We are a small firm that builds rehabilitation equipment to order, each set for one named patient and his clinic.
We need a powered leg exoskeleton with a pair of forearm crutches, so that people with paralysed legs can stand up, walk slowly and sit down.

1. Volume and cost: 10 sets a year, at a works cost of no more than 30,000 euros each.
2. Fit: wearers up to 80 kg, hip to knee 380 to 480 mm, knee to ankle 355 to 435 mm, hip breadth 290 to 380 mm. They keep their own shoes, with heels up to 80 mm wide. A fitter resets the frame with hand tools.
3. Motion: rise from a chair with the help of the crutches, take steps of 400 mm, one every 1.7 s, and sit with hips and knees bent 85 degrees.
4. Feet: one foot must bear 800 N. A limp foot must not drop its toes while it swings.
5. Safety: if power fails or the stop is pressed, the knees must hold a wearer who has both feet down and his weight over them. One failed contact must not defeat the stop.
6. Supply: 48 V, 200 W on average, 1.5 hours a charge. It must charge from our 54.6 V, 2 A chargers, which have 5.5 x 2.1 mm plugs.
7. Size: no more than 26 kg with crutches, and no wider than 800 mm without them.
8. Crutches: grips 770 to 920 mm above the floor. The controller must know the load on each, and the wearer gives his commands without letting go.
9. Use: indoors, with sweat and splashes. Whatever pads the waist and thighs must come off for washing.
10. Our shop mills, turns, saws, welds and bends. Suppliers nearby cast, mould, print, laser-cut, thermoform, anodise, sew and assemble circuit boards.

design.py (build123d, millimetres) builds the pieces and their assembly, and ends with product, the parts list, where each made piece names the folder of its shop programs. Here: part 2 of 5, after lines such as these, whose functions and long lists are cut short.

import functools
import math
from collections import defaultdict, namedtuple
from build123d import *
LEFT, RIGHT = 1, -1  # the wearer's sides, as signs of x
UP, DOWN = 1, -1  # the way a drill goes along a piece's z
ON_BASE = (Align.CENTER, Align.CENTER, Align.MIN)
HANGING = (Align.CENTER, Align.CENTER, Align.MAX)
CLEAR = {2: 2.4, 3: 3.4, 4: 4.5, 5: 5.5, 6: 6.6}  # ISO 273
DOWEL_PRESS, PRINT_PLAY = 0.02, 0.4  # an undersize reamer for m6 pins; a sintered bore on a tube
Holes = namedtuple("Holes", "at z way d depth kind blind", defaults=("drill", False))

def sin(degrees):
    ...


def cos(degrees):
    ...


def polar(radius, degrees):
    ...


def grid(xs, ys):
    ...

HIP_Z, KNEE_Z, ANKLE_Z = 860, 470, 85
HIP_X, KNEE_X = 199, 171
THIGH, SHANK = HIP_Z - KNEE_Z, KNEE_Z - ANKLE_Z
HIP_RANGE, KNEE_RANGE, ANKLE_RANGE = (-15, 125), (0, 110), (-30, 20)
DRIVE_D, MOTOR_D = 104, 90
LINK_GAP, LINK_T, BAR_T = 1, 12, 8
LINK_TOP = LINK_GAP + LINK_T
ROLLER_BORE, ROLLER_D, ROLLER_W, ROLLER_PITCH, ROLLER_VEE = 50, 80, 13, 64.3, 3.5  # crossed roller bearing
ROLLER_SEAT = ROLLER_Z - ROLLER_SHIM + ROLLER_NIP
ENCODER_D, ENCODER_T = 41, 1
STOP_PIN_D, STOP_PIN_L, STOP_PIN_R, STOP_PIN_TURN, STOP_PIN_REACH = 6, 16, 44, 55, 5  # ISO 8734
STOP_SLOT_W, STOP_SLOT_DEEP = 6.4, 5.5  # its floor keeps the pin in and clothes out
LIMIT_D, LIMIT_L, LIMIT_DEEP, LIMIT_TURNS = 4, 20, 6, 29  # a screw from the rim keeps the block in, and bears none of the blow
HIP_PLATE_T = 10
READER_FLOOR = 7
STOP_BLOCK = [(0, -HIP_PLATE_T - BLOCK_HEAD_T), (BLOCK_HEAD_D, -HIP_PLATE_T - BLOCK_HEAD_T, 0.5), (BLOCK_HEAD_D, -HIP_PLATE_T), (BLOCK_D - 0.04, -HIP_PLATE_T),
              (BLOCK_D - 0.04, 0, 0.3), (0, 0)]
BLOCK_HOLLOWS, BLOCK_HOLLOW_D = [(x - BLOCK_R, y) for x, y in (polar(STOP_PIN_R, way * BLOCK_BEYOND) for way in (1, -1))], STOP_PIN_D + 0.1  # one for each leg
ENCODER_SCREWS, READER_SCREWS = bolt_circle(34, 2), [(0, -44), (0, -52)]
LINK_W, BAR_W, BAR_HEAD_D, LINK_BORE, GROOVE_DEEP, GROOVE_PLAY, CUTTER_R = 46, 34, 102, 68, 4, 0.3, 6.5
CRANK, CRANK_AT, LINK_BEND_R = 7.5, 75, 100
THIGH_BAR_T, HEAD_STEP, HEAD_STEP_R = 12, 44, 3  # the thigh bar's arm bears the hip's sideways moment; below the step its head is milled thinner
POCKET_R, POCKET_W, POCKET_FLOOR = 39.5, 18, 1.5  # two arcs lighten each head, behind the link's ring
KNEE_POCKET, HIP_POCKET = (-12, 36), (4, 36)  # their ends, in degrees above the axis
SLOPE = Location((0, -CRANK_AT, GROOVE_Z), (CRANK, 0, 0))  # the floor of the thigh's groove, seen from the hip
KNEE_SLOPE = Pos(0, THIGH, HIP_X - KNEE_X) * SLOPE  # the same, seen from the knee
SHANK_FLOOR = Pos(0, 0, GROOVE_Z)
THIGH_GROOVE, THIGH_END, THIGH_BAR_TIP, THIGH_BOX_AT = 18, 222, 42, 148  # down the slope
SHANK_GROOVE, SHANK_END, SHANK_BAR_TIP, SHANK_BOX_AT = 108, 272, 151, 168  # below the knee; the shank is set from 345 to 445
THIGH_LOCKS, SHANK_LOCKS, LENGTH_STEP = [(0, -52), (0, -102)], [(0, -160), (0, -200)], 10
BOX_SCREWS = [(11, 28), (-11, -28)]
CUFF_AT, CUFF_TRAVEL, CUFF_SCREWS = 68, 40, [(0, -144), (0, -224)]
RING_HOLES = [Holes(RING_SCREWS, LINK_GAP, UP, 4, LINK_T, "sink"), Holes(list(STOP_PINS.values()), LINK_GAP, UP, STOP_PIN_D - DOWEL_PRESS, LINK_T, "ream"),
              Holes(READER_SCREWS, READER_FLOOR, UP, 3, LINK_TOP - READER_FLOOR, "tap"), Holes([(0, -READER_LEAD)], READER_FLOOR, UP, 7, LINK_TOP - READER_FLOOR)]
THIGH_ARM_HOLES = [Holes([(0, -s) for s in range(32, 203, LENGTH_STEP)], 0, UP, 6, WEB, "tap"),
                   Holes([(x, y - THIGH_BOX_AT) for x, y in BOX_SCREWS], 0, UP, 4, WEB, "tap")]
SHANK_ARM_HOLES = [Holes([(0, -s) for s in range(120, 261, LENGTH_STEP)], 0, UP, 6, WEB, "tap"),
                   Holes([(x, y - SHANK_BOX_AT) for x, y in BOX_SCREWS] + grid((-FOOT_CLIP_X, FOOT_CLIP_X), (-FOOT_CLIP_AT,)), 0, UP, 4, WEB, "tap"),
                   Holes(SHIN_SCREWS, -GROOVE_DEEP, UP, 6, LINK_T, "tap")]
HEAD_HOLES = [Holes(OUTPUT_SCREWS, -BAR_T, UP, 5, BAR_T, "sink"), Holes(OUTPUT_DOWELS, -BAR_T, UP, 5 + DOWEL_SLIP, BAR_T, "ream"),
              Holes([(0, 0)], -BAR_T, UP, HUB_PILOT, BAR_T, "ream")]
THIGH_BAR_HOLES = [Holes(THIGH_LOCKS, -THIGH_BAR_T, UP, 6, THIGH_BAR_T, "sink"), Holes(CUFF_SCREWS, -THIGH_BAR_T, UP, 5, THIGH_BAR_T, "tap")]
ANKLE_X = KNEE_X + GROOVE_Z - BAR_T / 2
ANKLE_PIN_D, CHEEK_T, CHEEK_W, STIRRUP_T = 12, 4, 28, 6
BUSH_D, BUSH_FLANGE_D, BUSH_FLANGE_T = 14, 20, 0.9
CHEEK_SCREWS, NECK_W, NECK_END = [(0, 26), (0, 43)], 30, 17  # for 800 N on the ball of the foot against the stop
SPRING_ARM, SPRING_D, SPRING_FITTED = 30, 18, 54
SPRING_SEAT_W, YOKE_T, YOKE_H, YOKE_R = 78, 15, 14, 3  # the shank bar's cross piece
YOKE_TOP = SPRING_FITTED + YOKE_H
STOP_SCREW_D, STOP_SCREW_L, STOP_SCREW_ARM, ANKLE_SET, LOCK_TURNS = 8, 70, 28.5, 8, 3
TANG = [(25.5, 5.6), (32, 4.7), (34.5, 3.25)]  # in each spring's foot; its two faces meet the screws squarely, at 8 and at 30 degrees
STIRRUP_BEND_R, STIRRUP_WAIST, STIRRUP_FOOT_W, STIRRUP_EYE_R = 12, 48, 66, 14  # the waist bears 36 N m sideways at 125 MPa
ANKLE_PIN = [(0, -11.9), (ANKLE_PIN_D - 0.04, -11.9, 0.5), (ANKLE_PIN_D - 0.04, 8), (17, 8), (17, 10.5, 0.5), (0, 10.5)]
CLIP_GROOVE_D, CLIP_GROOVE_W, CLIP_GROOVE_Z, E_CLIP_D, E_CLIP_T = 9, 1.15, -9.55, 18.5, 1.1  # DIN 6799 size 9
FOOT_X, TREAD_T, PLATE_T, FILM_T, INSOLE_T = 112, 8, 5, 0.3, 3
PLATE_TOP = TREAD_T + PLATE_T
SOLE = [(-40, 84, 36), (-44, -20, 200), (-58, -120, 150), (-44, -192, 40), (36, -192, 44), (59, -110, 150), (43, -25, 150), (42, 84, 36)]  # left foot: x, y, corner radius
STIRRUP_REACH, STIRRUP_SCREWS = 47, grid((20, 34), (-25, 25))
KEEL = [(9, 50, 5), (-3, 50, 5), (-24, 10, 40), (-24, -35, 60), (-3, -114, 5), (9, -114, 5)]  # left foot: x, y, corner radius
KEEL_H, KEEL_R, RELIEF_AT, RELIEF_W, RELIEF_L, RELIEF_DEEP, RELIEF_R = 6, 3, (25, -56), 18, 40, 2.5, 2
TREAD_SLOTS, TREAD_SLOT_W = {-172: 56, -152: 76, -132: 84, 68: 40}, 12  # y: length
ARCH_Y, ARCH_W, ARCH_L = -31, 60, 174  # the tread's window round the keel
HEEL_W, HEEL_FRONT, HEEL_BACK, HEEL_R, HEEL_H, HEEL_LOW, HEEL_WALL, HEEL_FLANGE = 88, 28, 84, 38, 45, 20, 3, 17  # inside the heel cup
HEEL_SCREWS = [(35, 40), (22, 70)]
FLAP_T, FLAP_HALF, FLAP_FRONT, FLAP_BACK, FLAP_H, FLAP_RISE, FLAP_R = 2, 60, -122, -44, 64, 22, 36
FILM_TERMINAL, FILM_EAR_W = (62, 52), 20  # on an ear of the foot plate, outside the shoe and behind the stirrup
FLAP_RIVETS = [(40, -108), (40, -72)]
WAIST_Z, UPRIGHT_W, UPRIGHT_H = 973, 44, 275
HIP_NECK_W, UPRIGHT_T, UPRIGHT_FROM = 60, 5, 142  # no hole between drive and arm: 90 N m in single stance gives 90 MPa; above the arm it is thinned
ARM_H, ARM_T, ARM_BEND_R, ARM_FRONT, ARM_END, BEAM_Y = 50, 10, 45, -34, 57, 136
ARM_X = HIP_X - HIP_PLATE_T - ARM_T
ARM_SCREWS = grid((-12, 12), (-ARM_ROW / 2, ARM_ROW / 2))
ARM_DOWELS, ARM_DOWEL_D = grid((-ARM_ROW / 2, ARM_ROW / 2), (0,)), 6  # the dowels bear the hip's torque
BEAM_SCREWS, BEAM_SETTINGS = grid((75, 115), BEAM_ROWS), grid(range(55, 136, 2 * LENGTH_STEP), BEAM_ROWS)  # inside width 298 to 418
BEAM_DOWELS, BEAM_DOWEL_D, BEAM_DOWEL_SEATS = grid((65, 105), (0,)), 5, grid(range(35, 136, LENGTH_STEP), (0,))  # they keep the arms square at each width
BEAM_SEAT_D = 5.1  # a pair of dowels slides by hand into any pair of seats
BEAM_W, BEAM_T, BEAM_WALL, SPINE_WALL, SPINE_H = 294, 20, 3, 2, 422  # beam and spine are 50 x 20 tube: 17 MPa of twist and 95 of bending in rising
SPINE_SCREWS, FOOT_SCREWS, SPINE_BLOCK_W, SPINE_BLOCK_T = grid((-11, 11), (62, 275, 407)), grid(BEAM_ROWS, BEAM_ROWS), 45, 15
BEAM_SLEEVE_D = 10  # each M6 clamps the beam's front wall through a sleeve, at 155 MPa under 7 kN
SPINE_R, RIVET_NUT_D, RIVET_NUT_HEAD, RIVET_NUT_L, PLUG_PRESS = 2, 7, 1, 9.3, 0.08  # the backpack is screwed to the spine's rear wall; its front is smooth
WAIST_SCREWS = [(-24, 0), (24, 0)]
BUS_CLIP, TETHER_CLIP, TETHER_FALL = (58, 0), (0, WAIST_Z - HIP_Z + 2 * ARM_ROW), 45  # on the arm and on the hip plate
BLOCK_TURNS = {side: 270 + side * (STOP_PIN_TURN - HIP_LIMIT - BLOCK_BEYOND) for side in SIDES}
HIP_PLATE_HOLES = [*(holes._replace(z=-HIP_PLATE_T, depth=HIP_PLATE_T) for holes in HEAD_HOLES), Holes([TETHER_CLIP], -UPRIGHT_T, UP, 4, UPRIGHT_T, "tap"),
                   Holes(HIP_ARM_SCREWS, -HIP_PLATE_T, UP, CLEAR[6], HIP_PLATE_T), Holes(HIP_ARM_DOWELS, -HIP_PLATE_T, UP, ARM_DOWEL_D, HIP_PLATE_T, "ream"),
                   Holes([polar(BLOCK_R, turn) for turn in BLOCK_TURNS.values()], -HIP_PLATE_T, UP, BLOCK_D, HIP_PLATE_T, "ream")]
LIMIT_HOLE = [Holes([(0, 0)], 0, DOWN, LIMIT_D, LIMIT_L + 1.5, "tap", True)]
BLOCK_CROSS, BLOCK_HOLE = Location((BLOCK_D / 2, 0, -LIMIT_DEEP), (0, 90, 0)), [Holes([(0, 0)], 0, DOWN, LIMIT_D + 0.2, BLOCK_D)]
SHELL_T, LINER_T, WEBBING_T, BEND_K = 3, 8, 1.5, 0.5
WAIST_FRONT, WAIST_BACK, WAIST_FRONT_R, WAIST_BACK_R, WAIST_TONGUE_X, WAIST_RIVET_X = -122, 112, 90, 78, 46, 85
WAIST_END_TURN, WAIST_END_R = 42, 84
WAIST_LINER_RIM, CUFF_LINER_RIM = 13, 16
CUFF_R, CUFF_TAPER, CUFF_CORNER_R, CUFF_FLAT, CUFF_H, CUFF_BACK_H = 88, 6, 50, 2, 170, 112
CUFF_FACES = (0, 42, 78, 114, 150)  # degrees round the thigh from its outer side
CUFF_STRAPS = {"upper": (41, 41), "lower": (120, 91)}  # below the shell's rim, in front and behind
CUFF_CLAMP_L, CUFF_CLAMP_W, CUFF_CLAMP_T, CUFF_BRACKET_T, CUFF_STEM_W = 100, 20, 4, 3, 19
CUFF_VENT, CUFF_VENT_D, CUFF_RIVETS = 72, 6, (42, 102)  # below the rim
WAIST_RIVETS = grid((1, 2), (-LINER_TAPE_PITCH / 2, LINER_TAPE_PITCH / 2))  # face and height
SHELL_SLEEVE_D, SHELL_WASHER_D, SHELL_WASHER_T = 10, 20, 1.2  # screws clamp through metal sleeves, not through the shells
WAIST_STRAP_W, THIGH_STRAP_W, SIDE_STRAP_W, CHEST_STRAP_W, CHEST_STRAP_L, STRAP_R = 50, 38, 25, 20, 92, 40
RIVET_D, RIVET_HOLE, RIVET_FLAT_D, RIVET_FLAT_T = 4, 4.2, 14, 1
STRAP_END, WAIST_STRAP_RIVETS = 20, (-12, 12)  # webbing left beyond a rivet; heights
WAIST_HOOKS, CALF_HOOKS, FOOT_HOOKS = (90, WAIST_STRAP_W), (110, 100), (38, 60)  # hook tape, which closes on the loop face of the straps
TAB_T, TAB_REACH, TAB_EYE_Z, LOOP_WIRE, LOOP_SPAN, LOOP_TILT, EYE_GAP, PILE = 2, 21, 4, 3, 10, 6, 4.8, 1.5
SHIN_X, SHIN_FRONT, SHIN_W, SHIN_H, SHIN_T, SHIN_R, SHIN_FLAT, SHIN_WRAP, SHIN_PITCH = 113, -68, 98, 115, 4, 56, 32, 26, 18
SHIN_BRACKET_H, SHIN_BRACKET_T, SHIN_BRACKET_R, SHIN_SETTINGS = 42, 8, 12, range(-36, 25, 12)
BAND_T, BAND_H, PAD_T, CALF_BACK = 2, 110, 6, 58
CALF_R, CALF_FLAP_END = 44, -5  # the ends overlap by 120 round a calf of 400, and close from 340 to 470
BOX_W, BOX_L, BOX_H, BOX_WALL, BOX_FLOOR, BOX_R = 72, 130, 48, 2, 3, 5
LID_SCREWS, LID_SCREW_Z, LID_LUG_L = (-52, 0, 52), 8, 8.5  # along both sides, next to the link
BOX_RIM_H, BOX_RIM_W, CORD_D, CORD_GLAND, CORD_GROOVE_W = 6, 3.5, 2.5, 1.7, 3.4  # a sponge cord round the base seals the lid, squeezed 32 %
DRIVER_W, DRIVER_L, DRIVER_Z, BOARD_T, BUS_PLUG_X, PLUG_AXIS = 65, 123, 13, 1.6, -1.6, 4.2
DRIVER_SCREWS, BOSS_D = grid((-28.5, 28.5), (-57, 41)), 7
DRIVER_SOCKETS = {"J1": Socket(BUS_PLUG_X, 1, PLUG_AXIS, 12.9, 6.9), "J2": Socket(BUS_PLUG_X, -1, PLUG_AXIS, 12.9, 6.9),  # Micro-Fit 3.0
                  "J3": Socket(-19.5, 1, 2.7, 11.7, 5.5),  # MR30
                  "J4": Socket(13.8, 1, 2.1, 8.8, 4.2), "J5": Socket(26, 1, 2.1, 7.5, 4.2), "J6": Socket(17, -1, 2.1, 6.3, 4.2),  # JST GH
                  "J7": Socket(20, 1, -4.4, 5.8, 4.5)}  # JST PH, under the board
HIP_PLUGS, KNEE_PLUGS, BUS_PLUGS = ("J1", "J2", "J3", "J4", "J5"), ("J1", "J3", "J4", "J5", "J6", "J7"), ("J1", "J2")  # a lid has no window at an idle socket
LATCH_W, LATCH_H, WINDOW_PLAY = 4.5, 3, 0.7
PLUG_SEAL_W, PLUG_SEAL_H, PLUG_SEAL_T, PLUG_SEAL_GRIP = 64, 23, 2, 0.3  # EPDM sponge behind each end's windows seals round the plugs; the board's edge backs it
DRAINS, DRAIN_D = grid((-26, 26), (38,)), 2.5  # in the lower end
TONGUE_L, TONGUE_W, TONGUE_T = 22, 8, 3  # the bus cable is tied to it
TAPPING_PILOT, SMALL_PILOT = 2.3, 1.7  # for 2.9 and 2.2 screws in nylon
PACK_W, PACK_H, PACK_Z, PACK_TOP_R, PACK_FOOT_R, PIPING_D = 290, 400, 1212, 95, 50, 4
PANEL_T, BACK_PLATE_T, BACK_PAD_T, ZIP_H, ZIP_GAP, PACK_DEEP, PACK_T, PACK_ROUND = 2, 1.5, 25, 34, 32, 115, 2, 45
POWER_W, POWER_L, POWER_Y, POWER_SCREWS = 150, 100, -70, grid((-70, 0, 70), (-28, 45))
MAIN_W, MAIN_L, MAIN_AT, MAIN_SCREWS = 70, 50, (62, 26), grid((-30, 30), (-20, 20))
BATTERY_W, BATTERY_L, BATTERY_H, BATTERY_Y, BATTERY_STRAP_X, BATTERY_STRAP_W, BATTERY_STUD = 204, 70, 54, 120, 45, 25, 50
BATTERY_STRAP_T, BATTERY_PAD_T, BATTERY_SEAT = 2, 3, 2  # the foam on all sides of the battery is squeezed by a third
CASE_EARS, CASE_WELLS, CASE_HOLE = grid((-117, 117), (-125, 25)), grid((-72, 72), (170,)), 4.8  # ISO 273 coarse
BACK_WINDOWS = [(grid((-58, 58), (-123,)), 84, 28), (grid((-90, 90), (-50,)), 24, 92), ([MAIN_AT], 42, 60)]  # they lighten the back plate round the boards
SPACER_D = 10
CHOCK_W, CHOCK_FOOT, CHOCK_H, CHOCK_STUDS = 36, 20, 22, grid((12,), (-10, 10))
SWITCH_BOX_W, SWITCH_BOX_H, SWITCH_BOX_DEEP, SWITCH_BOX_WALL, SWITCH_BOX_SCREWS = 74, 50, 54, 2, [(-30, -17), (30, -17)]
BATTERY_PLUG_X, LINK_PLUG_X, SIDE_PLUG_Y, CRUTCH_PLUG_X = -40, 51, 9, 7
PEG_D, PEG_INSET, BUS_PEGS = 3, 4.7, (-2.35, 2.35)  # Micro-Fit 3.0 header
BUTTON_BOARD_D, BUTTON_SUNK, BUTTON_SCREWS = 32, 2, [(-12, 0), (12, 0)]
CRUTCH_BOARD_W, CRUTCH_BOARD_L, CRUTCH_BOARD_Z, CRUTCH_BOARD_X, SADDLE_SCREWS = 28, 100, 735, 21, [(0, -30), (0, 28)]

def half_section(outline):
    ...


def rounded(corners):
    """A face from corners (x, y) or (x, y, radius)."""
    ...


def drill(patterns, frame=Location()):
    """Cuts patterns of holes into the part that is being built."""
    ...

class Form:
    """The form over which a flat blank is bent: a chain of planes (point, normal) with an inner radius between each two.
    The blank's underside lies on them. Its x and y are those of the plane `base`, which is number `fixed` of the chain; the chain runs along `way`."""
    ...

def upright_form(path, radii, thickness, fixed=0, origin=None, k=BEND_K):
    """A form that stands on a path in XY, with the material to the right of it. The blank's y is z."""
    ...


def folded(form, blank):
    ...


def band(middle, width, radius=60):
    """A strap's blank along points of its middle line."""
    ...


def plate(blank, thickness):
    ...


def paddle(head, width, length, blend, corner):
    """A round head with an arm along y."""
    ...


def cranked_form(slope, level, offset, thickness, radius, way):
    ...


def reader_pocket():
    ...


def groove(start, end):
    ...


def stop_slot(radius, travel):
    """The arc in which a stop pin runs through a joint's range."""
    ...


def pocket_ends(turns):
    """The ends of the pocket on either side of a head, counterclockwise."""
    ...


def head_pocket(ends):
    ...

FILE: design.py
def ring_features():
    """The seat of the output bearing and the pocket of the encoder's reader."""
    revolve(half_section([(0, LINK_GAP), (LINK_BORE, LINK_GAP), (LINK_BORE, ROLLER_SEAT), (ROLLER_D, ROLLER_SEAT), (ROLLER_D, LINK_TOP - 0.5), (ROLLER_D + 1, LINK_TOP), (0, LINK_TOP)]),
            Axis.Z, mode=Mode.SUBTRACT)
    extrude(reader_pocket(), READER_FLOOR, mode=Mode.SUBTRACT)
    drill(RING_HOLES)


def thigh_link_sheet():
    form = cranked_form(SLOPE, LINK_GAP, -GROOVE_DEEP, LINK_T, LINK_BEND_R, -1)
    return form, paddle(DRIVE_D, LINK_W, form.flat(1, (SLOPE * Pos(0, -THIGH_END)).position).Y, 40, 3)


def make_thigh_link():
    form, blank = thigh_link_sheet()
    with BuildPart() as link:
        add(form.fold(blank))
        ring_features()
        extrude(SLOPE * groove(THIGH_GROOVE, THIGH_END), -GROOVE_DEEP - 1, mode=Mode.SUBTRACT)
        drill(THIGH_ARM_HOLES, SLOPE)
    return link.part


def shank_link_blank():
    return paddle(DRIVE_D, LINK_W, -SHANK_END, 40, 3)


def make_shank_link():
    with BuildPart() as link:
        extrude(Pos(0, 0, LINK_GAP) * shank_link_blank(), LINK_T)
        ring_features()
        extrude(SHANK_FLOOR * groove(SHANK_GROOVE, SHANK_END), -GROOVE_DEEP, mode=Mode.SUBTRACT)
        drill(SHANK_ARM_HOLES, SHANK_FLOOR)
    return link.part


def thigh_bar_sheet():
    form = cranked_form(KNEE_SLOPE, -THIGH_BAR_T, -THIGH_BAR_T, THIGH_BAR_T, LINK_BEND_R, 1)
    return form, paddle(BAR_HEAD_D, BAR_W, form.flat(1, (KNEE_SLOPE * Pos(0, -THIGH_BAR_TIP)).position).Y, 20, 7)


def make_thigh_bar():
    form, blank = thigh_bar_sheet()
    with BuildPart() as bar:
        add(form.fold(blank))
        with BuildSketch(Plane.YZ):
            with Locations((HEAD_STEP, -BAR_T)):
                RectangleRounded(BAR_HEAD_D, THIGH_BAR_T, HEAD_STEP_R, align=(Align.MAX, Align.MAX))
        extrude(amount=BAR_HEAD_D, both=True, mode=Mode.SUBTRACT)
        for ends in pocket_ends(KNEE_POCKET):
            extrude(head_pocket(ends), BAR_T - POCKET_FLOOR, dir=(0, 0, -1), mode=Mode.SUBTRACT)
        extrude(stop_slot(STOP_PIN_R, KNEE_RANGE), STOP_SLOT_DEEP, dir=(0, 0, -1), mode=Mode.SUBTRACT)
        drill(HEAD_HOLES)
        drill(THIGH_BAR_HOLES, KNEE_SLOPE)
    return bar.part


def hip_plate_blank():
    with BuildSketch() as blank:
        Circle(BAR_HEAD_D / 2)
        add(rounded(both_sides([(HIP_NECK_W / 2, 0), (HIP_NECK_W / 2, WAIST_Z - HIP_Z, 40), (UPRIGHT_W / 2, UPRIGHT_FROM, 40), (UPRIGHT_W / 2, UPRIGHT_H, 15)])))
        fillet([v for v in blank.vertices() if abs(abs(v.X) - HIP_NECK_W / 2) < 1e-6 and v.Y < BAR_HEAD_D / 2], 40)
    return blank.sketch


def upright_relief():
    return Pos(0, 0, -UPRIGHT_T) * rounded(both_sides([(HIP_NECK_W / 2 + 2, UPRIGHT_FROM, CUTTER_R), (HIP_NECK_W / 2 + 2, UPRIGHT_H + 4, CUTTER_R)]))


LIMIT_PLACES = {side: Rot(0, 0, turn) * Location((BAR_HEAD_D / 2, 0, -LIMIT_DEEP), (0, 90, 0)) for side, turn in BLOCK_TURNS.items()}  # on the hip plate's rim


def make_hip_plate():
    with BuildPart() as hip:
        extrude(hip_plate_blank(), -HIP_PLATE_T)
        extrude(upright_relief(), -HIP_PLATE_T, mode=Mode.SUBTRACT)
        for ends in pocket_ends(HIP_POCKET):
            extrude(head_pocket(ends), HIP_PLATE_T - POCKET_FLOOR, dir=(0, 0, -1), mode=Mode.SUBTRACT)
        extrude(stop_slot(STOP_PIN_R, HIP_RANGE), STOP_SLOT_DEEP, dir=(0, 0, -1), mode=Mode.SUBTRACT)
        drill(HIP_PLATE_HOLES)
        for place in LIMIT_PLACES.values():
            drill(LIMIT_HOLE, place)
    return hip.part


def make_hip_stop_block():
    with BuildPart() as block:
        revolve(half_section(STOP_BLOCK), Axis.Z)
        with Locations(BLOCK_HOLLOWS):
            Cylinder(BLOCK_HOLLOW_D / 2, STOP_SLOT_DEEP, align=HANGING, mode=Mode.SUBTRACT)
        drill(BLOCK_HOLE, BLOCK_CROSS)
    return block.part


# ======== Ankle and foot

def both_sides(half):
    return half + [(-c[0], *c[1:]) for c in reversed(half)]


def shank_bar_blank():
    return rounded(both_sides([(NECK_W / 2, NECK_END, 6), (NECK_W / 2, SPRING_FITTED, 5), (SPRING_SEAT_W / 2, SPRING_FITTED, 1),
                               (SPRING_SEAT_W / 2, YOKE_TOP, 2), (BAR_W / 2, YOKE_TOP, 3), (BAR_W / 2, SHANK - SHANK_BAR_TIP, 7)]))


SHANK_BAR_HOLES = [Holes([(x, SHANK + y) for x, y in SHANK_LOCKS], BAR_T / 2, DOWN, CLEAR[6], BAR_T), Holes(CHEEK_SCREWS, BAR_T / 2, DOWN, 5.1, BAR_T)]
YOKE_SEAT = Location((0, SPRING_FITTED, 0), (90, 0, 0))  # the yoke's underside
YOKE_HOLES = [Holes(grid((-STOP_SCREW_ARM, STOP_SCREW_ARM), (0,)), 0, DOWN, STOP_SCREW_D, YOKE_H, "tap")]
BAR_FLATS = [(NECK_END - 8, SPRING_FITTED), (YOKE_TOP, SHANK - SHANK_BAR_TIP + 8)]  # below and above the yoke, the plate is milled to the bar's thickness
CHEEK_HOLES = [Holes([(0, 0)], CHEEK_T / 2, DOWN, BUSH_D, CHEEK_T, "ream"), Holes(CHEEK_SCREWS, CHEEK_T / 2, DOWN, 5.1, CHEEK_T)]


def make_shank_bar():
    with BuildPart() as bar:
        extrude(shank_bar_blank(), YOKE_T / 2, both=True)
        with BuildSketch(Plane.YZ):
            for low, high in BAR_FLATS:
                with Locations(((low + high) / 2, 0)), GridLocations(0, BAR_T + YOKE_T, 1, 2):
                    RectangleRounded(high - low, YOKE_T, YOKE_R)
        extrude(amount=SPRING_SEAT_W / 2, both=True, mode=Mode.SUBTRACT)
        drill(SHANK_BAR_HOLES)
        drill(YOKE_HOLES, YOKE_SEAT)
    return bar.part


def ankle_cheek_blank():
    return rounded(both_sides([(CHEEK_W / 2, -CHEEK_W / 2, 12), (CHEEK_W / 2, SPRING_FITTED - YOKE_R - 0.5, 6)]))


def make_ankle_cheek():
    with BuildPart() as cheek:
        extrude(ankle_cheek_blank(), CHEEK_T / 2, both=True)
        drill(CHEEK_HOLES)
    return cheek.part


def make_ankle_pin():
    with BuildPart() as pin:
        revolve(half_section(ANKLE_PIN), Axis.Z)
        with BuildSketch(Plane.XY.offset(CLIP_GROOVE_Z)):
            Circle(ANKLE_PIN_D)
            Circle(CLIP_GROOVE_D / 2, mode=Mode.SUBTRACT)
        extrude(amount=CLIP_GROOVE_W, mode=Mode.SUBTRACT)
    return pin.part


STIRRUP_SOLE = Location((0, TREAD_T - ANKLE_Z, FOOT_X - ANKLE_X), (-90, 0, -90))  # its face under the foot plate
STIRRUP_EYE = [Holes([(0, 0)], -STIRRUP_T / 2, UP, ANKLE_PIN_D, STIRRUP_T, "ream")]
STIRRUP_HOLES = [Holes(STIRRUP_SCREWS, -STIRRUP_T, UP, 5, STIRRUP_T, "tap")]


def stop_height(angle):
    """Where a stop screw's tip meets its tang when the ankle has turned so far toward it."""
    return max(x * sin(angle) + y * cos(angle) for x, y in TANG)


def stirrup_sheet():
    form = Form([((0, 0, -STIRRUP_T / 2), (0, 0, 1)), (STIRRUP_SOLE.position, (0, -1, 0))], [STIRRUP_BEND_R], STIRRUP_T, Plane.XY.offset(-STIRRUP_T / 2), way=(0, -1), k=0.43)
    end = form.flat(1, (0, TREAD_T - ANKLE_Z, -STIRRUP_REACH)).Y
    seat, waist, foot, eye = SPRING_SEAT_W / 2, STIRRUP_WAIST / 2, STIRRUP_FOOT_W / 2, STIRRUP_EYE_R
    return form, rounded(both_sides([(foot, end, 6), (foot, -62, 10), (waist, -44, 30), (waist, -20, 10),
                                     (seat, -7, 3), (seat, 0, 1), (TANG[-1][0], 0), *TANG[::-1], (TANG[0][0], 0), (eye + 4, 0, 5), (eye - 3, eye, 11)]))


def make_stirrup():
    form, blank = stirrup_sheet()
    with BuildPart() as stirrup:
        add(form.fold(blank))
        drill(STIRRUP_EYE)
        drill(STIRRUP_HOLES, STIRRUP_SOLE)
    return stirrup.part


def sole(side=LEFT):
    return rounded([(side * x, y, r) for x, y, r in SOLE])


def foot_plate_blank(side):
    with BuildSketch() as blank:
        add(sole(side))
        with Locations((side * (FILM_TERMINAL[0] - 12), FILM_TERMINAL[1])):
            RectangleRounded(42, FILM_EAR_W, 5)
    return blank.sketch


def foot_plate_holes(side):
    return [Holes([(side * x, y) for x, y in STIRRUP_SCREWS], PLATE_T, DOWN, 5, PLATE_T, "sink"), Holes(both_sides(FLAP_RIVETS), PLATE_T, DOWN, RIVET_HOLE, PLATE_T),
            Holes(both_sides(HEEL_SCREWS), PLATE_T, DOWN, 4, PLATE_T, "tap")]


def keel(side):
    return rounded([(side * x, y, r) for x, y, r in KEEL])


def foot_relief(side):
    return Pos(side * RELIEF_AT[0], RELIEF_AT[1], RELIEF_DEEP) * oblong(RELIEF_W, RELIEF_L, CUTTER_R)


def make_left_foot_plate():
    with BuildPart() as foot:
        extrude(foot_plate_blank(LEFT), PLATE_T)
        extrude(keel(LEFT), -KEEL_H)
        fillet(foot.faces().filter_by(Plane.XY).sort_by(Axis.Z)[1].inner_wires()[0].edges(), KEEL_R)
        extrude(foot_relief(LEFT), -RELIEF_DEEP, mode=Mode.SUBTRACT)
        fillet(foot.faces().filter_by(Plane.XY).sort_by(Axis.Z)[2].edges(), RELIEF_R)
        drill(foot_plate_holes(LEFT))
    return foot.part


def make_right_foot_plate():
    with BuildPart() as foot:
        mirror(make_left_foot_plate(), Plane.YZ)
    return foot.part


def tread_blank():
    with BuildSketch() as blank:
        add(sole())
        with Locations((ANKLE_X - FOOT_X, 0)):  # the stirrup lies here
            RectangleRounded(2 * STIRRUP_REACH + 2, STIRRUP_FOOT_W + 2, 6, mode=Mode.SUBTRACT)
        with Locations((0, ARCH_Y)):
            RectangleRounded(ARCH_W, ARCH_L, 6, mode=Mode.SUBTRACT)
        for y, length in TREAD_SLOTS.items():
            with Locations((0, y)):
                SlotOverall(length, TREAD_SLOT_W, mode=Mode.SUBTRACT)
        with Locations(both_sides(FLAP_RIVETS)):
            Circle(RIVET_D + 0.5, mode=Mode.SUBTRACT)
    return blank.sketch


def make_tread():
    return plate(tread_blank(), TREAD_T)


def heel_outline(inset):
    """The inside of the heel cup, run on forward."""
    return rounded(both_sides([(HEEL_W / 2 - inset, 0), (HEEL_W / 2 - inset, HEEL_BACK - inset, HEEL_R - inset)]))


def make_heel_cup():
    """The straps over the instep press the shoe back into it."""
    with BuildPart() as cup:
        extrude(heel_outline(-HEEL_WALL), HEEL_H)
        extrude(Pos(0, 0, INSOLE_T) * heel_outline(0), HEEL_H, mode=Mode.SUBTRACT)
        fillet([edge for edge in cup.edges().filter_by_position(Axis.Z, INSOLE_T, INSOLE_T) if edge.center().Y > 0], 2)
        extrude(heel_outline(HEEL_FLANGE), INSOLE_T, mode=Mode.SUBTRACT)
        with BuildSketch(Plane.YZ):  # its sides fall toward the front, under the ankle bones
            add(rounded([(HEEL_FRONT, 0), (2 * HEEL_BACK, 0), (2 * HEEL_BACK, HEEL_H), (HEEL_FRONT + 30, HEEL_H, 20), (HEEL_FRONT, HEEL_LOW, 10)]))
        extrude(amount=HEEL_W, both=True, mode=Mode.INTERSECT)
        with Locations((0, FILM_TERMINAL[1])):  # the sole film's tail passes beneath
            Box(2 * HEEL_W, 10, 2 * FILM_T, align=ON_BASE, mode=Mode.SUBTRACT)
        drill([Holes(both_sides(HEEL_SCREWS), INSOLE_T, DOWN, 4, INSOLE_T, "sink")])
    return cup.part


def insole_blank():
    with BuildSketch() as blank:
        add(sole())
        with Locations((0, HEEL_FRONT - 0.5)):  # the heel cup's flange lies here
            Rectangle(2 * HEEL_W, HEEL_BACK, align=(Align.CENTER, Align.MIN), mode=Mode.SUBTRACT)
        add(heel_outline(HEEL_FLANGE + 0.5))
        with Locations(both_sides([(FLAP_HALF, (FLAP_FRONT + FLAP_BACK) / 2)])):  # the straps' feet lie here
            RectangleRounded(60, FLAP_BACK - FLAP_FRONT + 4, 4, mode=Mode.SUBTRACT)
    return blank.sketch


def make_insole():
    return plate(insole_blank(), INSOLE_T)


def foot_strap_sheet(over):
    """A flap from the plate's edge over the instep; the one that lies over the other closes on its hook tape."""
    top, slope = Vector(0, FLAP_FRONT, FLAP_H), Vector(0, cos(FLAP_RISE), sin(FLAP_RISE))
    down = Vector(0, sin(FLAP_RISE), -cos(FLAP_RISE))
    way, top = (-1, top - down * (FLAP_T + PILE)) if over else (1, top)
    form = Form([((0, 0, PLATE_TOP), (0, 0, 1)), ((way * FLAP_HALF, 0, 0), (-way, 0, 0)), (top, down)], [FLAP_T + 1, FLAP_R], FLAP_T, Plane.XY.offset(PLATE_TOP), way=(way, 0))
    end, nose = top - Vector(way * (30 if over else 20), 0, 0), 38 if over else 6
    corners = [(0, (way * 32, FLAP_FRONT, PLATE_TOP), 3), (1, (way * FLAP_HALF, FLAP_FRONT, PLATE_TOP + 7), 0), (2, end + slope * 4, nose),
               (2, end + slope * 92, nose), (1, (way * FLAP_HALF, FLAP_BACK, PLATE_TOP + 7), 0), (0, (way * 32, FLAP_BACK, PLATE_TOP), 3)]
    with BuildSketch() as blank:
        add(rounded([(form.flat(face, p).X, form.flat(face, p).Y, r) for face, p, r in corners]))
        with Locations([(way * x, y) for x, y in FLAP_RIVETS]):
            Circle(RIVET_HOLE / 2, mode=Mode.SUBTRACT)
    return form, blank.sketch


def make_under_foot_strap():
    return folded(*foot_strap_sheet(False))


def make_over_foot_strap():
    return folded(*foot_strap_sheet(True))


# ======== Pelvic frame

ARM_SIDE = Plane((ARM_X + ARM_T, 0, 0), (0, 1, 0), (1, 0, 0)).location
ARM_REAR = Plane((0, BEAM_Y, 0), (1, 0, 0), (0, 1, 0)).location
ARM_SIDE_HOLES = [Holes(ARM_SCREWS, 0, DOWN, 6, ARM_T, "tap"), Holes(WAIST_SCREWS, 0, DOWN, 5, ARM_T, "tap"), Holes([BUS_CLIP], 0, DOWN, 4, ARM_T, "tap"),
                  Holes(ARM_DOWELS, 0, DOWN, ARM_DOWEL_D - DOWEL_PRESS, ARM_T, "ream")]
ARM_REAR_HOLES = [Holes([(x + step, y) for step in (-LENGTH_STEP, 0, LENGTH_STEP) for x, y in BEAM_SCREWS], 0, DOWN, 6, ARM_T, "tap"),
                  Holes(BEAM_DOWELS, 0, DOWN, BEAM_DOWEL_D - DOWEL_PRESS, ARM_T, "ream")]


def pelvic_arm_sheet():
    path = [(ARM_X, ARM_FRONT), (ARM_X, BEAM_Y - ARM_T), (ARM_END, BEAM_Y - ARM_T)]
    form = upright_form(path, [ARM_BEND_R], ARM_T)
    with BuildSketch() as blank:
        RectangleRounded(form.flat(1, path[-1]).X, ARM_H, 6, align=(Align.MIN, Align.CENTER))
    return form, blank.sketch


def make_pelvic_arm():
    form, blank = pelvic_arm_sheet()
    with BuildPart() as arm:
        add(form.fold(blank))
        drill(ARM_SIDE_HOLES, ARM_SIDE)
        drill(ARM_REAR_HOLES, ARM_REAR)
    return arm.part


BEAM_HOLES = [Holes(both_sides(BEAM_SETTINGS) + FOOT_SCREWS, 0, UP, CLEAR[6], BEAM_WALL), Holes(both_sides(BEAM_DOWEL_SEATS), 0, UP, BEAM_SEAT_D, BEAM_WALL, "ream"),
              Holes(both_sides(BEAM_SETTINGS) + FOOT_SCREWS, BEAM_T, DOWN, BEAM_SLEEVE_D + 0.2, BEAM_WALL), Holes(SWITCH_BOX_SCREWS, BEAM_T, DOWN, 4, BEAM_WALL, "tap")]

SPINE_HOLES = [Holes(SPINE_SCREWS, BEAM_T, DOWN, RIVET_NUT_D, SPINE_WALL), Holes(FOOT_SCREWS, BEAM_T, DOWN, CLEAR[6], SPINE_WALL)]
SPINE_BLOCK_HOLES = [Holes(FOOT_SCREWS, SPINE_BLOCK_T, DOWN, 6, SPINE_BLOCK_T, "tap")]


def make_rear_beam():
    with BuildPart() as beam:
        with BuildSketch(Plane.YZ):
            with Locations((0, BEAM_T / 2)):
                Rectangle(ARM_H, BEAM_T)
                Rectangle(ARM_H - 2 * BEAM_WALL, BEAM_T - 2 * BEAM_WALL, mode=Mode.SUBTRACT)
        extrude(amount=BEAM_W / 2, both=True)
        drill(BEAM_HOLES)
    return beam.part


def make_spine():
    with BuildPart() as spine:
        with BuildSketch(Plane.XZ.offset(-SPINE_H)):
            with Locations((0, BEAM_T / 2)):
                RectangleRounded(ARM_H, BEAM_T, SPINE_R)
                Rectangle(ARM_H - 2 * SPINE_WALL, BEAM_T - 2 * SPINE_WALL, mode=Mode.SUBTRACT)
        extrude(amount=SPINE_H + ARM_H / 2)
        drill(SPINE_HOLES)
    return spine.part


def make_spine_block():
    """Lies in the spine's foot and takes the beam's screws."""
    with BuildPart() as block:
        Box(SPINE_BLOCK_W, ARM_H, SPINE_BLOCK_T, align=ON_BASE)
        drill(SPINE_BLOCK_HOLES)
    return block.part


# ======== Waist

def waist_rivet(face, z, side=LEFT):
    """A place on the outside of the shell's side (1) or back (2), with y upright."""
    return Plane((side * ARM_X, 0, z), (0, 1, 0), (side, 0, 0)) if face == 1 else Plane((side * WAIST_RIVET_X, WAIST_BACK, z), (1, 0, 0), (0, 1, 0))


def waist_sheet(inset, thickness, rim, screw_hole):
    """One layer of the left half of the waist brace: high at the side, a tongue in front."""
    x, front, back = ARM_X - inset, WAIST_FRONT + inset, WAIST_BACK - inset
    path = [(WAIST_TONGUE_X - rim, front), (x, front), (x, back), (WAIST_TONGUE_X - rim, back)]
    form = upright_form(path, [WAIST_FRONT_R - inset, WAIST_BACK_R - inset], thickness, 1, (x, 0))
    tongue, tail = form.flat(0, path[0]).X, form.flat(2, path[-1]).X
    neck = tongue + rim + 62
    with BuildSketch() as blank:
        add(rounded([(tongue, 38 + rim, 34 + rim), (tongue, -40 - rim, 34 + rim), (neck, -42 - rim, 90), (-75, -70 - rim, 90), (tail, -58 - rim, 25 + rim),
                     (tail, 62 + rim, 25 + rim), (-60, 56 + rim, 150), (neck, 42 + rim, 150)]))
        with Locations(WAIST_SCREWS):
            Circle(screw_hole / 2, mode=Mode.SUBTRACT)
    return form, blank.sketch


def waist_shell_sheet(side):
    """Drawn as the left half; the right one has the chafe's one rivet in place of the strap's two."""
    form, outline = waist_sheet(SHELL_T, SHELL_T, 0, SHELL_SLEEVE_D + 0.3)
    with BuildSketch() as blank:
        add(outline)
        with Locations(grid([form.flat(0, (WAIST_RIVET_X, WAIST_FRONT)).X], WAIST_STRAP_RIVETS if side == LEFT else [0])):
            Circle(RIVET_HOLE / 2, mode=Mode.SUBTRACT)
        with Locations([(form.flat(face, waist_rivet(face, z).origin).X, z) for face, z in WAIST_RIVETS]):
            Circle(RIVET_HOLE / 2, mode=Mode.SUBTRACT)
    return form, blank.sketch


def waist_liner_sheet():
    return waist_sheet(SHELL_T + LINER_T, LINER_T, WAIST_LINER_RIM, 11)


def mirrored(left, plane=Plane.YZ):
    with BuildPart() as right:
        mirror(left, plane)
    return right.part


def make_left_waist_shell():
    return folded(*waist_shell_sheet(LEFT))


def make_right_waist_shell():
    return mirrored(folded(*waist_shell_sheet(RIGHT)))


@functools.cache
def make_left_waist_liner():
    return folded(*waist_liner_sheet())


def make_right_waist_liner():
    return mirrored(make_left_waist_liner())


def waist_strap_end(lift):
    """The corner and the tip of the strap's free end, lifted outward."""
    corner = Vector(ARM_X - WAIST_FRONT_R + 36 + lift * math.tan(math.radians(WAIST_END_TURN / 2)), WAIST_FRONT - WEBBING_T - PILE - lift)
    return [corner, corner + Vector(polar(40, WAIST_END_TURN))]


def waist_strap_sheet():
    """Riveted to the left shell, through the loop on the right one, and back on itself."""
    turn = -WAIST_RIVET_X + TAB_REACH + LOOP_SPAN - LOOP_WIRE / 2
    first = WAIST_FRONT - WEBBING_T
    eye, second = first - EYE_GAP, first - PILE
    path = [(WAIST_RIVET_X + STRAP_END, first), (turn, first), (turn, eye), (turn + 10, eye), (turn + 30, second), *waist_strap_end(0)]
    form = upright_form(path, [WEBBING_T, WEBBING_T, 20, 20, WAIST_END_R], WEBBING_T)
    with BuildSketch() as blank:
        RectangleRounded(form.flat(5, path[-1]).X, WAIST_STRAP_W, 2, align=(Align.MIN, Align.CENTER))
        with Locations(grid([STRAP_END], WAIST_STRAP_RIVETS)):
            Circle(RIVET_HOLE / 2, mode=Mode.SUBTRACT)
    return form, blank.sketch


def make_waist_strap():
    return folded(*waist_strap_sheet())


def waist_tab_sheet():
    """A second ply on the strap's end, by which it is pulled."""
    corner, tip = waist_strap_end(WEBBING_T)
    form = upright_form([corner - Vector(38, 0), corner, tip], [WAIST_END_R + WEBBING_T], WEBBING_T)
    return form, band([Vector(), form.flat(1, tip)], WAIST_STRAP_W + 4)


def make_waist_tab():
    return folded(*waist_tab_sheet())


# ======== Thigh cuff: z up its axis from the shell's rim, x toward the link

def cuff_face(turn, lift=0.0, below=0.0):
    """The face of the tapered shell that lies `turn` degrees round it, lifted outward, with its origin `below` the rim."""
    out = Vector(polar(1, turn))
    normal = out * cos(CUFF_TAPER) - Vector(0, 0, sin(CUFF_TAPER))
    face = Plane(out * (CUFF_R - CUFF_FLAT * (turn == 0)), Vector(polar(1, turn + 90)), normal)
    return Plane(face.from_local_coords((0, -below, lift)), face.x_dir, normal)


def cuff_sheet(count, inset, thickness, corners, ways=(1, -1)):
    """One layer of the left cuff. corners: (face, along it, below the rim, radius); the front is at negative turns."""
    turns = sorted({s * t for t in CUFF_FACES[:count] for s in ways})
    faces = [cuff_face(t, -inset) for t in turns]
    form = Form([(f.origin, f.z_dir) for f in faces], [CUFF_CORNER_R - inset] * (len(turns) - 1), thickness, cuff_face(0, -inset), turns.index(0))

    def spot(turn, along, below):
        p = form.flat(turns.index(turn), cuff_face(turn, -inset, below).from_local_coords((along, 0, 0)))
        return p.X, p.Y

    return form, rounded([(*spot(*c[:3]), c[3]) for c in corners]), spot


CUFF_SLOTS = [(0, y + CUFF_AT + CUFF_TRAVEL / 2) for _, y in CUFF_SCREWS]


def thigh_shell_sheet():
    _, vents, rivets, edge, _ = CUFF_FACES
    form, outline, spot = cuff_sheet(4, SHELL_T, SHELL_T, [
        (-edge, -6, 0, 16), (-edge, -12, CUFF_H - 12, 34), (-vents, -8, CUFF_H + 3, 150), (0, 5, CUFF_H + 2, 12), (vents, 16, CUFF_BACK_H, 20),
        (edge, 12, CUFF_BACK_H, 8), (edge, 6, 0, 16), (vents, 8, 0, 500), (-vents, -8, 0, 500)])  # cut high behind, so that the calf clears it at every setting
    with BuildSketch() as blank:
        add(outline)
        with Locations(CUFF_SLOTS):
            SlotOverall(CUFF_TRAVEL + SHELL_SLEEVE_D + 0.1, SHELL_SLEEVE_D + 0.2, rotation=90, mode=Mode.SUBTRACT)
        with Locations([spot(s * rivets, 0, below) for ends in CUFF_STRAPS.values() for s, below in zip((-1, 1), ends)]):
            Circle(RIVET_HOLE / 2, mode=Mode.SUBTRACT)
        with Locations([spot(s * vents, s, below) for s in (1, -1) for below in CUFF_RIVETS]):
            Circle(RIVET_HOLE / 2, mode=Mode.SUBTRACT)
        with Locations(spot(vents, 1, CUFF_VENT), spot(-vents, -1, CUFF_VENT)):
            Circle(CUFF_VENT_D / 2, mode=Mode.SUBTRACT)
    return form, blank.sketch


def thigh_liner_sheet():
    _, vents, rivets, _, edge = CUFF_FACES
    rim = CUFF_LINER_RIM
    form, outline, _ = cuff_sheet(5, SHELL_T + LINER_T, LINER_T, [
        (-edge, 0, 4 - rim, 30), (-edge, -2, CUFF_H - 14, 45), (-rivets, 0, CUFF_H + rim + 3, 120), (0, 12, CUFF_H + 8, 12), (vents, 16, CUFF_BACK_H + 6, 20),
        (edge, 2, CUFF_BACK_H + 16, 20), (edge, 0, 4 - rim, 30), (vents, 16, -rim, 500), (-vents, -16, -rim, 500)])
    with BuildSketch() as blank:
        add(outline)
        with Locations((0, (CUFF_SCREWS[0][1] + CUFF_SCREWS[1][1] + CUFF_TRAVEL) / 2 + CUFF_AT)):  # the clamp plate runs here
            SlotOverall(CUFF_CLAMP_L + CUFF_TRAVEL + 2, CUFF_CLAMP_W + 1, rotation=90, mode=Mode.SUBTRACT)
    return form, blank.sketch


@functools.cache
def make_left_thigh_shell():
    return folded(*thigh_shell_sheet())


def make_right_thigh_shell():
    return mirrored(make_left_thigh_shell(), Plane.XZ)


@functools.cache
def make_left_thigh_liner():
    return folded(*thigh_liner_sheet())


def make_right_thigh_liner():
    return mirrored(make_left_thigh_liner(), Plane.XZ)


def cuff_bracket_sheet():
    """Backs the shell behind the thigh, where the drive's torque goes into the wearer."""
    _, vents, tongue, *_ = CUFF_FACES
    half, foot = CUFF_STEM_W / 2, CUFF_H - 2
    form, outline, spot = cuff_sheet(3, 0, CUFF_BRACKET_T, [
        (0, -BAR_W / 2, 16, 4), (0, -BAR_W / 2, foot, 4), (0, half, foot, 4), (0, half, 138, 3), (vents, 9, 112, 6), (tongue, -20, 79, 8), (tongue, 2, 77, 6), (tongue, 2, 55, 6), (tongue, -20, 53, 8), (vents, 0, 24, 0),
        (0, half, 16, 6)], ways=(1,))
    with BuildSketch() as blank:
        add(outline)
        with Locations(CUFF_SLOTS):
            SlotCenterToCenter(CUFF_TRAVEL, CLEAR[5], rotation=90, mode=Mode.SUBTRACT)
        with Locations([spot(vents, 1, below) for below in CUFF_RIVETS]):
            Circle(RIVET_HOLE / 2, mode=Mode.SUBTRACT)
        with Locations(spot(vents, 1, CUFF_VENT)):
            Circle(CUFF_VENT_D / 2, mode=Mode.SUBTRACT)
    return form, blank.sketch


@functools.cache
def make_left_cuff_bracket():
    return folded(*cuff_bracket_sheet())


def make_right_cuff_bracket():
    return mirrored(make_left_cuff_bracket(), Plane.XZ)


CUFF_CLAMP_HOLES = [Holes([(0, way * (CUFF_SCREWS[0][1] - CUFF_SCREWS[1][1]) / 2) for way in (1, -1)], 0, UP, 5, CUFF_CLAMP_T, "sink")]


def cuff_clamp_blank():
    with BuildSketch() as blank:
        SlotOverall(CUFF_CLAMP_L, CUFF_CLAMP_W, rotation=90)
    return blank.sketch


def make_cuff_clamp():
    with BuildPart() as clamp:
        extrude(cuff_clamp_blank(), CUFF_CLAMP_T)
        drill(CUFF_CLAMP_HOLES)
    return clamp.part


def thigh_chafe(below):
    """Places of a strap's tab and of its loop."""
    face, beyond = cuff_face(-CUFF_FACES[2], 0, below), cuff_face(-CUFF_FACES[3])
    corner = face.z_dir.cross(beyond.z_dir)
    tab = Plane(face.origin, corner.cross(face.z_dir), face.z_dir).location
    return tab, tab * Location((TAB_REACH, 0, TAB_EYE_Z), (0, LOOP_TILT, 0))


def strap_ends(strap, side):
    """A strap's rivet and chafe below the rim: the left cuff has its chafes in front, the right one its rivets."""
    return CUFF_STRAPS[strap][::-side]


def inner_thigh(ends, lift):
    """The three faces on which a strap crosses the cuff's open side."""
    inner = CUFF_FACES[-1]
    return [cuff_face(turn, sunk + lift, ends[0] + share * (ends[1] - ends[0])) for turn, sunk, share in ((inner, -3, 0.2), (180, -2, 0.5), (-inner, -0.5, 0.8))]


def thigh_strap_sheet(strap, side=LEFT):
    """Riveted inside the shell, round the inner thigh, through the loop, and back on itself."""
    _, _, rivet, edge, _ = CUFF_FACES
    ends = below, chafe = strap_ends(strap, side)
    loop = Plane(thigh_chafe(chafe)[1] * Location((LOOP_SPAN, 0, 0), (0, cuff_face(rivet).z_dir.get_angle(cuff_face(edge).z_dir) - LOOP_TILT, 0)))
    bar = cuff_face(-edge).to_local_coords(loop.origin).Z
    eye = EYE_GAP / 2 + WEBBING_T
    under, back = -SHELL_T - WEBBING_T, 2 * WEBBING_T + PILE
    anchor = cuff_face(rivet, under, below)
    out = [Plane(anchor.location * Location((-11, 0, 0), (0, -10, 0))), anchor, cuff_face(edge, under, below), *inner_thigh(ends, 0), cuff_face(-edge, bar - eye)]
    home = [cuff_face(-edge, bar + eye), *inner_thigh(ends, back)[::-1], cuff_face(edge, WEBBING_T, below)]
    planes = [(f.origin, f.z_dir) for f in out] + [(loop.origin - loop.x_dir * (LOOP_WIRE / 2 + WEBBING_T), loop.x_dir)] + [(f.origin, -f.z_dir) for f in home]
    radii = [CUFF_CORNER_R + under] * 2 + [STRAP_R] * 4 + [WEBBING_T] * 2 + [STRAP_R + WEBBING_T + PILE] * 4
    form = Form(planes, radii, WEBBING_T, anchor, 1)
    middle = [None, anchor.from_local_coords((-STRAP_END, 0, 0)), *(f.origin for f in out[2:6]), loop.origin + loop.x_dir * 6, None, loop.origin + loop.x_dir * 6,
              *(f.origin for f in home[1:4]), home[4].from_local_coords((-12, 0, 0))]
    with BuildSketch() as blank:
        add(band([form.flat(k, p) for k, p in enumerate(middle) if p is not None], THIGH_STRAP_W))
        Circle(RIVET_HOLE / 2, mode=Mode.SUBTRACT)
    return form, blank.sketch


def make_upper_thigh_strap():
    return folded(*thigh_strap_sheet("upper"))


def make_left_lower_thigh_strap():
    return folded(*thigh_strap_sheet("lower", LEFT))


def make_right_lower_thigh_strap():
    return folded(*thigh_strap_sheet("lower", RIGHT))


# ======== Shin rest, drawn for the left leg about the height of its bracket; the right one is the same, upside down

SHIN_FACE = Plane((SHIN_X, SHIN_FRONT, 0), (1, 0, 0), (0, -1, 0)).location
SHIN_HOLES = [Holes(grid((-SHIN_PITCH / 2, SHIN_PITCH / 2), [SHIN_PITCH * (k - 2.5) for k in range(6)]), 0, DOWN, 4, SHIN_T, "tap")]
SHIN_PLATE_SCREWS = grid((-SHIN_PITCH / 2, SHIN_PITCH / 2), (-SHIN_PITCH / 2, SHIN_PITCH / 2))


def shin_path(inset, wing):
    """The front of the shin: a flat for the bracket between two curved wings."""
    half = SHIN_FLAT / 2 + (SHIN_R - inset) * math.tan(math.radians(SHIN_WRAP / 2))
    near, far = Vector(SHIN_X - half, SHIN_FRONT + inset), Vector(SHIN_X + half, SHIN_FRONT + inset)
    return [near + Vector(polar(wing[0], 180 - SHIN_WRAP)), near, far, far + Vector(polar(wing[1], SHIN_WRAP))]


def shin_sheet(inset, thickness, width, height):
    form = upright_form(shin_path(inset, (30, 30)), [SHIN_R - inset] * 2, thickness, 1, (SHIN_X, SHIN_FRONT + inset))
    with BuildSketch() as blank:
        RectangleRounded(width, height, 4)
    return form, blank.sketch


def shin_plate_sheet():
    return shin_sheet(SHIN_T, SHIN_T, SHIN_W, SHIN_H)


def make_shin_plate():
    form, blank = shin_plate_sheet()
    with BuildPart() as shin:
        add(form.fold(blank))
        drill(SHIN_HOLES, SHIN_FACE)
    return shin.part


def shin_pad_sheet():
    return shin_sheet(SHIN_T + BAND_T + PAD_T, PAD_T, SHIN_W - 12, BAND_H)


def make_shin_pad():
    return folded(*shin_pad_sheet())


CALF_FRONT = shin_path(SHIN_T + BAND_T, (52, 19))
CALF_INNER, CALF_OUTER = CALF_FRONT[0].X, CALF_FRONT[-1].X


def calf_band_sheet():
    """Glued behind the shin plate. Its long end goes round the calf to the inner side, and closes anywhere on the hook tape of the short one."""
    lap = BAND_T + PILE
    path = [(SHIN_X, CALF_BACK - lap), (CALF_INNER, CALF_BACK - lap), *CALF_FRONT, (CALF_OUTER, CALF_BACK), (CALF_INNER - lap, CALF_BACK), (CALF_INNER - lap, CALF_FLAP_END)]
    inset = SHIN_T + BAND_T
    form = upright_form(path, [CALF_R, 50, SHIN_R - inset, SHIN_R - inset, 6, CALF_R, CALF_R + lap], BAND_T, 3, (SHIN_X, SHIN_FRONT + inset))
    return form, band([form.flat(0, path[0]), form.flat(7, path[-1])], BAND_H)


def make_calf_band():
    return folded(*calf_band_sheet())


def make_calf_hooks():
    form = upright_form([(SHIN_X - 2, CALF_BACK - PILE), (CALF_INNER - BAND_T, CALF_BACK - PILE), (CALF_INNER - BAND_T, CALF_FLAP_END)], [CALF_R + BAND_T], PILE)
    return folded(form, band([Vector(), Vector(CALF_HOOKS[0], 0)], CALF_HOOKS[1]))


SHIN_SIDE = Plane((KNEE_X + LINK_GAP, 0, 0), (0, 1, 0), (1, 0, 0)).location
SHIN_FRONT_HOLES = [Holes(SHIN_PLATE_SCREWS, SHIN_BRACKET_T, DOWN, CLEAR[4], SHIN_BRACKET_T)]
SHIN_SIDE_HOLES = [Holes(grid(SHIN_SETTINGS, (0,)), 0, DOWN, CLEAR[6], SHIN_BRACKET_T)]  # the shin's depth is set here


def shin_bracket_sheet():
    x = KNEE_X + LINK_GAP - SHIN_BRACKET_T
    path = [(SHIN_X - SHIN_FLAT / 2, SHIN_FRONT), (x, SHIN_FRONT), (x, SHIN_SETTINGS[-1] + 11)]
    form = upright_form(path, [SHIN_BRACKET_R], SHIN_BRACKET_T, k=0.43)
    with BuildSketch() as blank:
        RectangleRounded(form.flat(1, path[-1]).X, SHIN_BRACKET_H, 4, align=(Align.MIN, Align.CENTER))
    return form, blank.sketch


def make_shin_bracket():
    form, blank = shin_bracket_sheet()
    with BuildPart() as bracket:
        add(form.fold(blank))
        drill(SHIN_FRONT_HOLES, SHIN_FACE)
        drill(SHIN_SIDE_HOLES, SHIN_SIDE)
    return bracket.part


# ======== Joint box

def box_outline(inset=0.0):
    return oblong(BOX_W - 2 * inset, BOX_L - 2 * inset, max(BOX_R - inset, 1))


def box_end(y):
    """A plane across the box, with the box's z as its y."""
    return Plane.XZ.offset(-y)


def lid_screws(way):
    return [Location((way * BOX_W / 2, y, LID_SCREW_Z), (0, way * 90, 0)) for y in LID_SCREWS]


def make_joint_box():
    """The base, over which the deep lid goes."""
    inset = BOX_WALL + PRINT_PLAY / 2
    with BuildPart() as box:
        extrude(box_outline(inset), BOX_RIM_H)
        chamfer(box.edges().group_by(Axis.Z)[-1], 0.4)
        extrude(Pos(0, 0, BOX_FLOOR) * box_outline(inset + BOX_RIM_W), BOX_RIM_H, mode=Mode.SUBTRACT)
        with Locations(DRIVER_SCREWS):
            Cylinder(BOSS_D / 2, DRIVER_Z, align=ON_BASE)
        with Locations(both_sides(grid((BOX_W / 2 - inset - LID_LUG_L / 2,), LID_SCREWS))):
            Box(LID_LUG_L, 6, LID_SCREW_Z + 2.8, align=ON_BASE)
        with BuildSketch(Plane.XY.offset(BOX_RIM_H / 2)):  # the cord's groove
            add(box_outline())
            add(box_outline(BOX_WALL + CORD_GLAND), mode=Mode.SUBTRACT)
        extrude(amount=CORD_GROOVE_W / 2, both=True, mode=Mode.SUBTRACT)
        Box(8, BOX_L - 2 * (inset + BOX_RIM_W), 1, align=ON_BASE, mode=Mode.SUBTRACT)  # clears the tips of the link's lock screws
        with Locations([(x, y, DRIVER_Z) for x, y in DRIVER_SCREWS]):
            Cylinder(TAPPING_PILOT / 2, 10, align=HANGING, mode=Mode.SUBTRACT)
        with Locations(lid_screws(1) + lid_screws(-1)):
            Cylinder(SMALL_PILOT / 2, inset + LID_LUG_L, align=HANGING, mode=Mode.SUBTRACT)
        drill([Holes(BOX_SCREWS, 0, UP, CLEAR[4], BOX_FLOOR)])
    return box.part


def plug_ways(refs, end, play):
    """The sections of the plugs at one end of a box."""
    with BuildSketch() as ways:
        for ref in refs:
            socket = DRIVER_SOCKETS[ref]
            if socket.end == end:
                with Locations((socket.x, DRIVER_Z + BOARD_T + socket.axis)):
                    Rectangle(socket.wide + 2 * play, socket.high + 2 * play)
                    if ref in BUS_PLUGS:
                        Rectangle(LATCH_W + 2 * play, socket.high / 2 + LATCH_H + play, align=(Align.CENTER, Align.MIN))
    return ways.sketch


def box_lid(refs):
    windows = {end: plug_ways(refs, end, WINDOW_PLAY) for end in (1, -1)}
    with BuildPart() as lid:
        extrude(box_outline(), BOX_H)
        fillet(lid.edges().group_by(Axis.Z)[-1], 1.5)
        with BuildSketch(Plane.XY.offset(DRIVER_Z + BOARD_T - TONGUE_T)):  # tie tongues under the bus plugs
            with Locations([(BUS_PLUG_X, DRIVER_SOCKETS[ref].end * (BOX_L + TONGUE_L - 2) / 2) for ref in BUS_PLUGS if ref in refs]):
                RectangleRounded(TONGUE_W, TONGUE_L + 2, 1.5)
        extrude(amount=TONGUE_T)
        extrude(box_outline(BOX_WALL), BOX_H - BOX_WALL, mode=Mode.SUBTRACT)
        chamfer(lid.faces().sort_by(Axis.Z)[0].inner_wires()[0].edges(), 0.8)  # leads the cord in
        for end, sketch in windows.items():
            extrude(box_end(end * BOX_L / 2) * sketch, BOX_WALL, both=True, mode=Mode.SUBTRACT)
        with Locations(lid_screws(1) + lid_screws(-1)):
            Cylinder(CLEAR[2] / 2 + 0.1, BOX_WALL, align=HANGING, mode=Mode.SUBTRACT)
        drill([Holes(DRAINS, 0, DOWN, DRAIN_D, BOX_WALL)], box_end(-BOX_L / 2).location)
    return lid.part


def make_box_lid():
    return box_lid(HIP_PLUGS)


def make_knee_box_lid():
    return box_lid(KNEE_PLUGS)


def plug_seal_blank(end):
    ways = plug_ways(DRIVER_SOCKETS, end, -PLUG_SEAL_GRIP)
    with BuildSketch() as blank:
        with Locations((0, BOX_RIM_H + PLUG_SEAL_H / 2)):
            RectangleRounded(PLUG_SEAL_W, PLUG_SEAL_H, 2)
        add(ways, mode=Mode.SUBTRACT)
    return blank.sketch


def make_upper_plug_seal():
    return plate(plug_seal_blank(1), PLUG_SEAL_T)


def make_lower_plug_seal():
    return plate(plug_seal_blank(-1), PLUG_SEAL_T)


# ======== Boards

def driver_board_blank():
    return oblong(DRIVER_W, DRIVER_L)


def board(outline, screws, hole, thickness=BOARD_T, pegs=()):
    with BuildPart() as bare:
        extrude(outline, thickness)
        drill([Holes(places, 0, UP, d, thickness) for places, d in ((screws, hole), (pegs, PEG_D)) if places])
    return bare.part


def oblong(width, length, radius=2):
    return rounded(both_sides([(width / 2, -length / 2, radius), (width / 2, length / 2, radius)]))


def disc(diameter):
    return Face(Wire.make_circle(diameter / 2))


def make_driver_board():
    return board(driver_board_blank(), DRIVER_SCREWS, 3.2, pegs=[(BUS_PLUG_X + x, way * (DRIVER_L / 2 - PEG_INSET)) for x, way in grid(BUS_PEGS, (1, -1))])


def make_encoder_board():
    return board(disc(ENCODER_D), ENCODER_SCREWS, 2.2, ENCODER_T)


def make_power_board():
    return board(oblong(POWER_W, POWER_L), POWER_SCREWS, 3.2, pegs=both_sides(grid((POWER_W / 2 - PEG_INSET,), [y - SIDE_PLUG_Y for y in BUS_PEGS] + [SIDE_PLUG_Y])))


def make_main_board():
    return board(oblong(MAIN_W, MAIN_L), MAIN_SCREWS, 3.2)


def make_crutch_board():
    return board(oblong(CRUTCH_BOARD_W, CRUTCH_BOARD_L), SADDLE_SCREWS, 3.2)


def make_button_board():
    return board(disc(BUTTON_BOARD_D), BUTTON_SCREWS, 2.2)


# ======== Backpack

def pack_outline(inset=0.0):
    return rounded(both_sides([(PACK_W / 2 - inset, inset - PACK_H / 2, PACK_FOOT_R - inset), (PACK_W / 2 - inset, PACK_H / 2 - inset, PACK_TOP_R - inset)]))


PACK_SCREWS = [(x, y + WAIST_Z - PACK_Z) for x, y in SPINE_SCREWS]
STANDOFFS = [(x, y + POWER_Y) for x, y in POWER_SCREWS] + [(x + MAIN_AT[0], y + MAIN_AT[1]) for x, y in MAIN_SCREWS]
STUDS = both_sides(grid((BATTERY_STRAP_X,), (BATTERY_Y - BATTERY_STUD, BATTERY_Y + BATTERY_STUD)) + [(BATTERY_W / 2 + BATTERY_SEAT + x, BATTERY_Y + y) for x, y in CHOCK_STUDS])


def back_plate_blank():
    with BuildSketch() as blank:
        add(pack_outline(8))
        with Locations(grid((-68, 68), (-167,))):  # lightening, outside the case
            SlotOverall(88, 28, mode=Mode.SUBTRACT)
        with Locations(grid((-35, 35), (POWER_Y + 8,)) + [(-62, MAIN_AT[1])]):  # and inside it
            RectangleRounded(52, 60, 10, mode=Mode.SUBTRACT)
        for places, width, height in BACK_WINDOWS:
            with Locations(places):
                RectangleRounded(width, height, 10, mode=Mode.SUBTRACT)
        with Locations(grid((-80, 80), (BATTERY_Y,))):
            SlotOverall(48, 32, rotation=90, mode=Mode.SUBTRACT)
        for places, d in ((PACK_SCREWS, CLEAR[5]), (STANDOFFS, 4.2), (STUDS + CASE_EARS + CASE_WELLS, 4)):
            with Locations(places):
                Circle(d / 2, mode=Mode.SUBTRACT)
    return blank.sketch


def make_back_plate():
    return plate(back_plate_blank(), BACK_PLATE_T)


def pack_panel_blank():
    with BuildSketch() as blank:
        add(pack_outline())
        with Locations(PACK_SCREWS):
            Circle(SPACER_D / 2 + 0.25, mode=Mode.SUBTRACT)
    return blank.sketch


def make_pack_panel():
    return plate(pack_panel_blank(), PANEL_T)
